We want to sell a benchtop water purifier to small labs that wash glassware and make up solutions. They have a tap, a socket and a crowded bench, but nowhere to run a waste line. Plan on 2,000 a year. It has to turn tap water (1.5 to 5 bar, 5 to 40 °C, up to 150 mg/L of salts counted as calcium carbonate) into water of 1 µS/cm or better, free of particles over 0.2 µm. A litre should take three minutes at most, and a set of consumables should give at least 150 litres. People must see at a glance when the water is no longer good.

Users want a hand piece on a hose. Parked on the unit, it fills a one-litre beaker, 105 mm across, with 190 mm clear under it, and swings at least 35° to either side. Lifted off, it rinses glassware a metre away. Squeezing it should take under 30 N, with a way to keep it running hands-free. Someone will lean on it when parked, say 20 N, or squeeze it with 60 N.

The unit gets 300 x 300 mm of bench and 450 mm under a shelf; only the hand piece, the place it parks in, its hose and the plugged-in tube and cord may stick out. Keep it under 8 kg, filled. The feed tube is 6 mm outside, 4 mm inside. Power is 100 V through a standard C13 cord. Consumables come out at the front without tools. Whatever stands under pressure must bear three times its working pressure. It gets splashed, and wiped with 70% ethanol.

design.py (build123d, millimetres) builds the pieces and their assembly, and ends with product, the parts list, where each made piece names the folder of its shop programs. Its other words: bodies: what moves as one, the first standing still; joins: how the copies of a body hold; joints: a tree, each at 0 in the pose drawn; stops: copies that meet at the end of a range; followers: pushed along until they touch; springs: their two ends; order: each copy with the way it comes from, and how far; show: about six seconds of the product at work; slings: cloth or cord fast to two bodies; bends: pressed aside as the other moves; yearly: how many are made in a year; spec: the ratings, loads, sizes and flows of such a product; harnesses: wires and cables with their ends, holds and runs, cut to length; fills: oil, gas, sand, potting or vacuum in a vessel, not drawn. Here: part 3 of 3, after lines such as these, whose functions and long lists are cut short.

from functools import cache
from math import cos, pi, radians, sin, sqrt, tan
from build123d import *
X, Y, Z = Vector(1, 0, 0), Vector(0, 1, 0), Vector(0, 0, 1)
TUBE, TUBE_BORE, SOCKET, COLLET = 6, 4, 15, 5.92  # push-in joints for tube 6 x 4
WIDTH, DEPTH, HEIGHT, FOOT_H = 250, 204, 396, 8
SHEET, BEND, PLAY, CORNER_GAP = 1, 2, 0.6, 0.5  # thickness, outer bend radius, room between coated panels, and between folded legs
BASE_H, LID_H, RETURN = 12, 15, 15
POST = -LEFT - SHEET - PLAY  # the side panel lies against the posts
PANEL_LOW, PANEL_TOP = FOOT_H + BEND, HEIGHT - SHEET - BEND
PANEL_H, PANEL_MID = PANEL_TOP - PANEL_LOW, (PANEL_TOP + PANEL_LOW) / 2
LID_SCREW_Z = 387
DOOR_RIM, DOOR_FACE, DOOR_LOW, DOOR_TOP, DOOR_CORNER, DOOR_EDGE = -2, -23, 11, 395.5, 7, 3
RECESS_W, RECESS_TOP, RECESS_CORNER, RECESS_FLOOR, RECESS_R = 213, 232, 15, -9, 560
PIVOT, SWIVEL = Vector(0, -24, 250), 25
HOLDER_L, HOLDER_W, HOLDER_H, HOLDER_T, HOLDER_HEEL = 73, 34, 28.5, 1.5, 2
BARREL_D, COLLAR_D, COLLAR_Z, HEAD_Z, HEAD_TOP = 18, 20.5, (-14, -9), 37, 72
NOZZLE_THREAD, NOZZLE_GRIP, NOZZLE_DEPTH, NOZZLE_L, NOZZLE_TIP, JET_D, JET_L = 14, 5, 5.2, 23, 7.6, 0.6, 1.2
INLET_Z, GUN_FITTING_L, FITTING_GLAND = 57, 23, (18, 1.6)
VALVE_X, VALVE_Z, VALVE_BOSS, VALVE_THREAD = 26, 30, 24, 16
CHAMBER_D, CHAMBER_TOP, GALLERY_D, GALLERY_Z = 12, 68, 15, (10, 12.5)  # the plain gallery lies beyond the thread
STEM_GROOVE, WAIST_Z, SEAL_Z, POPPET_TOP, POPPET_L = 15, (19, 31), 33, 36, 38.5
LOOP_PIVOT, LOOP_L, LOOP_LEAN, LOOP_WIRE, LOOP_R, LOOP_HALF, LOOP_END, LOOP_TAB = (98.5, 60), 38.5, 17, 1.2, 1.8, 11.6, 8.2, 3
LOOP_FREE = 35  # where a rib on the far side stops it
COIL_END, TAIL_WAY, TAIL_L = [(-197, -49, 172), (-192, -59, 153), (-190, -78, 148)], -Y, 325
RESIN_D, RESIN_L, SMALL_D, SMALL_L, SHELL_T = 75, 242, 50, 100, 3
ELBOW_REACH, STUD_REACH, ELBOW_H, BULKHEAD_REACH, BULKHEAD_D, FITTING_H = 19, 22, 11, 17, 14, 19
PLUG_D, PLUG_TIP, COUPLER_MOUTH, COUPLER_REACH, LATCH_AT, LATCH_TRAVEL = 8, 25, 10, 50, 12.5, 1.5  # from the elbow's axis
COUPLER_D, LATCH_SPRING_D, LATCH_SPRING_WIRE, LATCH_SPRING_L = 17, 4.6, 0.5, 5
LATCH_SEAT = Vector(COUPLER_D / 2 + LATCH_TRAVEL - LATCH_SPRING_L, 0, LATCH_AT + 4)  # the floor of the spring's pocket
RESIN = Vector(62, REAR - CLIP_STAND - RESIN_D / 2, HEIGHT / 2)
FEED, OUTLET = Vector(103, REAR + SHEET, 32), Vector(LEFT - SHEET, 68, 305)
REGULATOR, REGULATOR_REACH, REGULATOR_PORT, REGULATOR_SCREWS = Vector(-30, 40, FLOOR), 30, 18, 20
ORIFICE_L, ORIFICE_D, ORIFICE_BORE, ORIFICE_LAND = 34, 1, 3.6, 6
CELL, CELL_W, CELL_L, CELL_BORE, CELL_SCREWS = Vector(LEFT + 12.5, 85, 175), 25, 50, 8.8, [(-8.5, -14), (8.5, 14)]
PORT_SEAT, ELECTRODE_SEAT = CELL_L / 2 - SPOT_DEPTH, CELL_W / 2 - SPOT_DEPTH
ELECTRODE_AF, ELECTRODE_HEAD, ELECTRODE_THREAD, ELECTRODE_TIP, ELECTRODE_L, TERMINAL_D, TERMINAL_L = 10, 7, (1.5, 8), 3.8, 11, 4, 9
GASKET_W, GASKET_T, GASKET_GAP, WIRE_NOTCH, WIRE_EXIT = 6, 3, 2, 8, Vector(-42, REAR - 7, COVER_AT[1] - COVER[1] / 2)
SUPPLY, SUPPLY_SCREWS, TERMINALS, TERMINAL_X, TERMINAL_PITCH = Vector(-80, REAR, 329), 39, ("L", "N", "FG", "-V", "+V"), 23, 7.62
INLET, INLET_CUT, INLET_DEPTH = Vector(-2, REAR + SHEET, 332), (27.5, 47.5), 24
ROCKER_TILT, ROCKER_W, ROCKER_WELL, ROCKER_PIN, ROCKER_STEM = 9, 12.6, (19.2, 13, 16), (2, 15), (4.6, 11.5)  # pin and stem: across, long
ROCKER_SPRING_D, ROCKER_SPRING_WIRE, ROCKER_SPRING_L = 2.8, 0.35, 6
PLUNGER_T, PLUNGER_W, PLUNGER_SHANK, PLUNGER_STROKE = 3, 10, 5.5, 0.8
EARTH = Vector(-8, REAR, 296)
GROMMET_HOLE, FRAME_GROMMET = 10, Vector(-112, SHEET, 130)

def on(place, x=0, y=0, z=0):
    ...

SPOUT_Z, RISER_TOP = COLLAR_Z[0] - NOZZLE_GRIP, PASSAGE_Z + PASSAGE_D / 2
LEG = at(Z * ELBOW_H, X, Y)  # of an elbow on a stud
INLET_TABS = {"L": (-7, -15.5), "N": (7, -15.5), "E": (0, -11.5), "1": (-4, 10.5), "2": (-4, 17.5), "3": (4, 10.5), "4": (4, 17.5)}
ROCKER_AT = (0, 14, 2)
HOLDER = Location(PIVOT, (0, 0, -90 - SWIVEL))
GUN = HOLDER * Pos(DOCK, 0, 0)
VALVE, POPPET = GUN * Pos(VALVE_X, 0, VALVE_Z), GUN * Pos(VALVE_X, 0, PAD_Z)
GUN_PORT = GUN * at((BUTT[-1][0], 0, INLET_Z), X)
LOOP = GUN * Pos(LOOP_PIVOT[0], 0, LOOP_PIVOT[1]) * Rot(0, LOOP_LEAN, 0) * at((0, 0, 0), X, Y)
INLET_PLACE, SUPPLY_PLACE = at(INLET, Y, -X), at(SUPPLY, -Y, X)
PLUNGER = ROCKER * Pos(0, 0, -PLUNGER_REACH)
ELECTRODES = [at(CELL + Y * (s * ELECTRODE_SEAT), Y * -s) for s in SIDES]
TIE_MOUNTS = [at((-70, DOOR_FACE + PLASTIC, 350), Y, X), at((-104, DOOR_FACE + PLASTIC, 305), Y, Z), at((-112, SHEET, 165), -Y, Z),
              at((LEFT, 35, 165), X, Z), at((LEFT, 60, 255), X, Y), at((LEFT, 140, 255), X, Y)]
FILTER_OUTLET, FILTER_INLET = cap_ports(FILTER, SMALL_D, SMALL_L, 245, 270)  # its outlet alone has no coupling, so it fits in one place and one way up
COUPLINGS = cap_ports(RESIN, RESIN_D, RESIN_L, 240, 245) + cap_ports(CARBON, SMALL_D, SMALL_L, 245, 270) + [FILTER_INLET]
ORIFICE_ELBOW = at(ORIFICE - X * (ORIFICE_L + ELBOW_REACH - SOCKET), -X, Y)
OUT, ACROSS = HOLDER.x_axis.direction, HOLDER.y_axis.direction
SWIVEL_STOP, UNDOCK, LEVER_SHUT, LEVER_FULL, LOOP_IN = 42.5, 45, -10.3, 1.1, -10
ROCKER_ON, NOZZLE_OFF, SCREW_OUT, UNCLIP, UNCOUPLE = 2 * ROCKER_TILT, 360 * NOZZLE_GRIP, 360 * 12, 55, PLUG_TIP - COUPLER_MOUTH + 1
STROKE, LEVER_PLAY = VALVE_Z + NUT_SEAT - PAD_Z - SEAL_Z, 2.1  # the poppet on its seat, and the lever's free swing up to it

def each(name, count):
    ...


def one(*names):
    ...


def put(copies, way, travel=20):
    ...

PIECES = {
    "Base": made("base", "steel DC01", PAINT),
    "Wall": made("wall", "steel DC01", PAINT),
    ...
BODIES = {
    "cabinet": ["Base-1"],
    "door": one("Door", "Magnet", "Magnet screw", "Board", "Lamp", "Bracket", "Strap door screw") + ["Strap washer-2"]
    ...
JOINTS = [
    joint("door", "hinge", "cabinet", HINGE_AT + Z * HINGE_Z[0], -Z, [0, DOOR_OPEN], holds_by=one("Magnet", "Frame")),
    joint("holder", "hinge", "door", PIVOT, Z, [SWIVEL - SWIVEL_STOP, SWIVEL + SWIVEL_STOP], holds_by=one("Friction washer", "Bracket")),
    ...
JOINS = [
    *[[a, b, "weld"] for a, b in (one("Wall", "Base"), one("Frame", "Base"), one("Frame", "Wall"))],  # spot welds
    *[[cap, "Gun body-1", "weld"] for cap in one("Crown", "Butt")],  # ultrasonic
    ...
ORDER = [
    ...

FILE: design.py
    put("@gun", Z, UNDOCK + HOLDER_H), put("Coiled tube-1", -X), put("Side panel-1", Z, HEIGHT), put("Lid-1", Z), put("Thumb screw-1", Y),
]


def wire_end(copy, by, point, out, **more):
    return {"on": copy, "by": by, "at": point, "out": out, **more}


def socket(copy, centre, out, reach):
    return wire_end(copy, "fitting", centre + out * reach, out)


def coupling_socket(k):
    return socket(f"Coupling socket-{k}", on(COUPLINGS[k - 1] * LEG), COUPLINGS[k - 1].x_axis.direction, COUPLER_REACH)


def hose(name, a, b, length, points, kind="PE hose 6x4, white", after="@resin"):
    return {"name": name, "after": after, "ends": {"a": a, "b": b}, "runs": [["a", length, *points, "b"]],
            "cables": [{"kind": kind, "d": TUBE, "from": "a", "to": "b"}]}


def terminals(copy, by, out, pins):
    return wire_end(copy, by, sum(pins.values(), Vector()) / len(pins), out, pins=pins)


def tabs(names):
    return terminals("Mains inlet-1", "spade 4.8", -Y, {name: on(INLET_PLACE, *INLET_TABS[name], -INLET_DEPTH) for name in names})


def supply_screws(*names):
    return terminals("Power supply-1", "ferrule", X, {name: on(SUPPLY_PLACE, TERMINAL_X + 6, (2 - TERMINALS.index(name)) * TERMINAL_PITCH, 13) for name in names})


HARNESSES = [
    {"name": "Switch links", "after": "Earth nut-2", "ends": {"inlet": tabs("LN"), "switch": tabs("12")}, "runs": [["inlet", 50, "switch"]],
     "wires": [["L", "inlet.L", "switch.1", "0.75 mm2 brown", 0.2], ["N", "inlet.N", "switch.2", "0.75 mm2 blue", 0.2]]},
    {"name": "Mains", "after": "Earth nut-2", "ends": {"switch": tabs("34"), "supply": supply_screws("L", "N")}, "runs": [["switch", 85, (-25, 152, 348), "supply"]],
     "wires": [["L1", "switch.3", "supply.L", "0.75 mm2 brown", 0.2], ["N1", "switch.4", "supply.N", "0.75 mm2 blue", 0.2]]},
    {"name": "Earth", "after": "Earth nut-1", "ends": {"inlet": tabs("E"), "stud": wire_end("Earth stud-1", "ring M4", EARTH - Y * 3.2, -X, row=-Y), "supply": supply_screws("FG")},
     "runs": [["inlet", 95, (-22, 152, 312), (-32, 188, 298), "stud"], ["stud", 50, (-32, 196, 312), "supply"]],
     "wires": [["PE", "inlet.E", "stud.1", "0.75 mm2 green-yellow"], ["PE", "stud.1", "supply.FG", "0.75 mm2 green-yellow"]]},
    {"name": "Monitor", "after": "Cover gasket-1",  # threaded from the front, ferrules and bullets first
     "ends": {"board": {"board": "Board-1", "ref": "J1", "after": "@door"}, "supply": supply_screws("+V", "-V"),
              **{f"cell{k + 1}": wire_end(f"Electrode-{k + 1}", "bullet", on(place, z=-ELECTRODE_HEAD), -place.z_axis.direction) for k, place in enumerate(ELECTRODES)}},
     "holds": {f"t{k + 1}": {"tie": f"Tie mount-{k + 1}", "at": on(place, z=6), "along": place.x_axis.direction, **({"after": "@door"} if k < 2 else {})} for k, place in enumerate(TIE_MOUNTS)},
     "runs": [{"via": ["board", 80, (-30, -12, 353), "t1", 65, "t2", 160, "t3", 100, FRAME_GROMMET - Y * 6, FRAME_GROMMET + Y * 8, "t4"], "cover": "grey sleeve"},
              ["t4", 110, "t5", 85, "t6", 165, WIRE_EXIT - Z * 15, WIRE_EXIT, "supply"], ["t4", 30, "cell1"], ["t5", 135, "cell2"]],
     "wires": [["+5V", "supply.+V", "board.1", "AWG24 red", 0.02], ["GND", "supply.-V", "board.2", "AWG24 black", 0.02],
               ["CELL", "cell1.1", "board.3", "AWG24 white"], ["RETURN", "cell2.1", "board.4", "AWG24 yellow"]]},
    hose("Feed tube", socket("Bulkhead-1", FEED, -Y, BULKHEAD_REACH), socket("Regulator-1", REGULATOR + Z * REGULATOR_PORT, X, REGULATOR_REACH), 240, [(85, 55, 22)]),
    hose("Carbon tube", socket("Elbow-1", on(ORIFICE_ELBOW), Y, ELBOW_REACH), coupling_socket(3), 110, []),
    hose("Resin tube", coupling_socket(4), coupling_socket(2), 230, [(10, 45, 290)]),
    hose("Filter tube", coupling_socket(1), coupling_socket(5), 305, [(5, 55, 85), (-55, 55, 190)]),
    hose("Sensor tube", socket("Stud elbow-1", on(FILTER_OUTLET * LEG), FILTER_OUTLET.x_axis.direction, STUD_REACH),
         socket("Sensor fitting-1", CELL, -Z, PORT_SEAT + FITTING_H), 130, [(-100, 100, 74)]),
    hose("Outlet tube", socket("Sensor fitting-2", CELL, Z, PORT_SEAT + FITTING_H), socket("Bulkhead-2", OUTLET, X, BULKHEAD_REACH), 130, [(-80, 72, 288)]),
    hose("Tail", wire_end("Coiled tube-1", "lead", COIL_END[-1], TAIL_WAY), socket("Gun fitting-1", on(GUN_PORT), OUT, GUN_FITTING_L), TAIL_L,
         [(-185, -170, 172), (-135, -243, 255)], "PU hose 6x4, white", "Coiled tube-1"),
]


def act(name, moves, grip, point, by, curve, hold="Base-1"):
    return {"act": name, "joint": moves, "from": curve[0][0], "to": curve[-1][0], "grip": grip, "at": point, "hold": hold, "by": by, "curve": curve, "source": "worked"}


ACTS = [
    act("key press", "rocker", "Rocker-1", on(INLET_PLACE, ROCKER_AT[0] + 6, ROCKER_AT[1], 5.5), ["Rocker spring-1", *[["Rocker plunger-1", blade] for blade in each("Contact blade", 2)]],
        [[0, 0], [0.5, 3.1], [7, 2.9], [ROCKER_TILT, 1], [11, -0.8], [ROCKER_ON, -1.2]]),
    act("swivel the holder", "holder", "Holder-1", on(HOLDER, HOLDER_L - 5, -HOLDER_W / 2, 10), [one("Friction washer", "Bracket"), "Wave washer-1"], [[0, 0], [1, 9], [3, 8], [2 * SWIVEL, 8]]),
    act("lift the gun", "gun", "Gun body-1", on(GUN, 10, BARREL_D / 2, 55), ["its weight"], [[0, 1], [UNDOCK, 1]]),
    act("squeeze the lever", "lever", "Lever-1", on(GUN, 60, 0, 21), ["Valve spring-1", one("Stem seal", "Valve nut"), "back pressure"],
        [[LEVER_SHUT, 0], [LEVER_SHUT + LEVER_PLAY, 0], [LEVER_SHUT + LEVER_PLAY + 0.7, 12], [LEVER_SHUT / 2, 14], [0, 20], [LEVER_FULL, 22]], "Gun body-1"),
    act("latch the lever", "loop", "Loop-1", on(LOOP, y=-LOOP_L), [one("Loop", "Butt")], [[LOOP_FREE, 0], [LOOP_FREE - 2, 0.1], [0, 0.1]], "Gun body-1"),
    act("unscrew the nozzle", "nozzle", "Nozzle-1", on(GUN, BARREL_D / 2, 0, SPOUT_Z), [one("Nozzle seal", "Gun body")], [[0, 150], [110, 10], [NOZZLE_OFF, 5]], "Gun body-1"),
    act("door", "door", "Door-1", ((WIDTH + RECESS_W) / 4, DOOR_FACE + 2, PANEL_MID), ["Magnet-1"], [[0, 15], [0.3, 5], [2, 0.5], [90, 0.5]]),
    act("undo the thumb screw", "thumb screw", "Thumb screw-1", (8, DEPTH + 2, LID_SCREW_Z), [one("Thumb screw", "Lid")], [[0, 200], [30, 5], [SCREW_OUT, 5]]),
    act("lift the side panel", "side", "Side panel-1", (POST + SHEET, DEPTH / 2, PANEL_TOP - 8), ["its weight"], [[0, 7], [PANEL_H - BASE_H, 6.5]]),
    act("press a coupler's latch", "latch 2", "Coupling latch-2", on(COUPLINGS[1] * LEG, 11, 0, LATCH_AT + 6), ["Latch spring-2"], [[0, 4], [LATCH_TRAVEL, 8]], "Coupling socket-2"),
    act("pull a coupler", "coupler 2", "Coupling socket-2", on(COUPLINGS[1] * LEG, z=PLUG_TIP), ["the bought coupling's O-ring and valve springs"],
        [[0, 0], [0.5, 6], [5, 4], [6, 0], [UNCOUPLE, 0]], "Resin shell-1"),
    act("spring clamp", "resin", "Resin shell-1", RESIN + Vector(RESIN_D / 2, 0, 60), [[clip, "Resin shell-1"] for clip in each("Large clip", 2)],
        [[0, 3], [3, 9], [8, 12], [15, 9.5], [30, 0], [36, -1.5], [42, 0], [UNCLIP, 0]]),
]

SPEC = {
    "size": [None, None, HEIGHT], "grams": 7000, "volts": 100, "watts": 20, "bar": 1.5, "range_c": [5, 40], "meets": ["water", "ethanol"],
    "wetted": one("Resin shell", "Small shell", "Large cap", "Small cap", "Coupling plug", "Coupling socket", "Orifice", "Sensor block", "Electrode", "Coiled tube", "Gun body", "Butt",
                  "Valve nut", "Poppet", "Valve spring", "Seat seal", "Nozzle"),
    "mates": [["Butt-1", "G1/4"], ["Sensor block-1", "G1/8"]],
    "loads": [{"joint": "lever", "newtons": 60}, {"on": "Gun body-1", "newtons": 20, "way": -Z, "at": on(GUN, 60, 0, 76)},  # a hand rests on the docked gun
              {"in": "Bulkhead-1", "bar": 5}, *[{"in": copy, "bar": 1.5} for copy in one("Resin shell", "Small shell", "Gun body")]],  # before and after the regulator
    "work": [{"drive": "lever", "by": "hand", "out": "poppet", "travel": 5, "newtons": 5}],
    "flows": [{"of": "water", "bar": 1.5, "in": FEED + Y * (BULKHEAD_REACH - 3), "out": on(GUN, z=COLLAR_Z[0] - NOZZLE_L + 3), "open": {"lever": 0}, "shut": {"lever": LEVER_SHUT}, "bore": ORIFICE_D}],
    "acts": ACTS,
}

product = {
    "name": "Benchtop cartridge deioniser", "yearly": 2000,
    "pieces": PIECES, "bodies": BODIES, "joins": JOINS, "joints": JOINTS, "order": ORDER, "harnesses": HARNESSES, "spec": SPEC,
    "fills": [{"in": "Resin shell-1", "of": "mixed-bed resin beads in water", "litres": 0.9}, {"in": "Small shell-1", "of": "activated carbon in water", "litres": 0.15}],
    "stops": [{"joint": name, "at": value, "between": pair} for name, value, pair in (
        ("door", 0, one("Magnet", "Frame")), ("gun", 0, one("Trunnion", "Holder")),
        ("holder", SWIVEL - SWIVEL_STOP, one("Holder", "Bracket")), ("holder", SWIVEL + SWIVEL_STOP, one("Holder", "Bracket")),
        ("lever", LEVER_SHUT, one("Lever", "Gun body")), ("lever", LEVER_FULL, one("Lever", "Butt")), ("poppet", STROKE, one("Seat seal", "Valve nut")),
        *[("rocker", end, one("Rocker", "Mains inlet")) for end in (0, ROCKER_ON)],
        *[(f"latch {k + 1}", end, [f"Coupling latch-{k + 1}", f"Coupling socket-{k + 1}"]) for k in range(len(COUPLINGS)) for end in (0, LATCH_TRAVEL)])],
    "followers": [{"joint": "poppet", "between": one("Poppet", "Lever"), "toward": -1}, {"joint": "plunger", "between": one("Rocker plunger", "Contact blade"), "toward": -1}],
    "springs": [{"copy": "Valve spring-1", "from": ["gun", on(GUN, VALVE_X, 0, CHAMBER_TOP)], "to": ["poppet", on(POPPET, z=POPPET_TOP)]},
                {"copy": "Rocker spring-1", "from": ["rocker", on(PLUNGER, z=PLUNGER_SHANK + ROCKER_SPRING_L)], "to": ["plunger", on(PLUNGER, z=PLUNGER_SHANK)]},
                *[{"copy": f"Latch spring-{k}", "from": [f"coupler {k}", on(place * LEG, *LATCH_SEAT)], "to": [f"latch {k}", on(place * LEG, *(LATCH_SEAT + X * LATCH_SPRING_L))]}
                  for k, place in enumerate(COUPLINGS, 1)]],
    "bends": [[clip, "Resin shell-1"] for clip in each("Large clip", 2)],
    "slings": [["Check strap-1", "cabinet", "door"]],
    "show": [{"light": True, "seconds": 0.5}, *[{"move": move, "seconds": seconds} for move, seconds in (
        ({"lever": LEVER_FULL}, 0.2), ({"loop": LOOP_FREE}, 0.5), ({"lever": LEVER_SHUT}, 0.5), ({"holder": SWIVEL}, 1), ({"gun": UNDOCK}, 0.6),
        ({"lever": 0}, 0.5), ({"lever": LEVER_SHUT}, 0.5), ({"gun": 0}, 0.6), ({"door": 90}, 1.5))]],
}
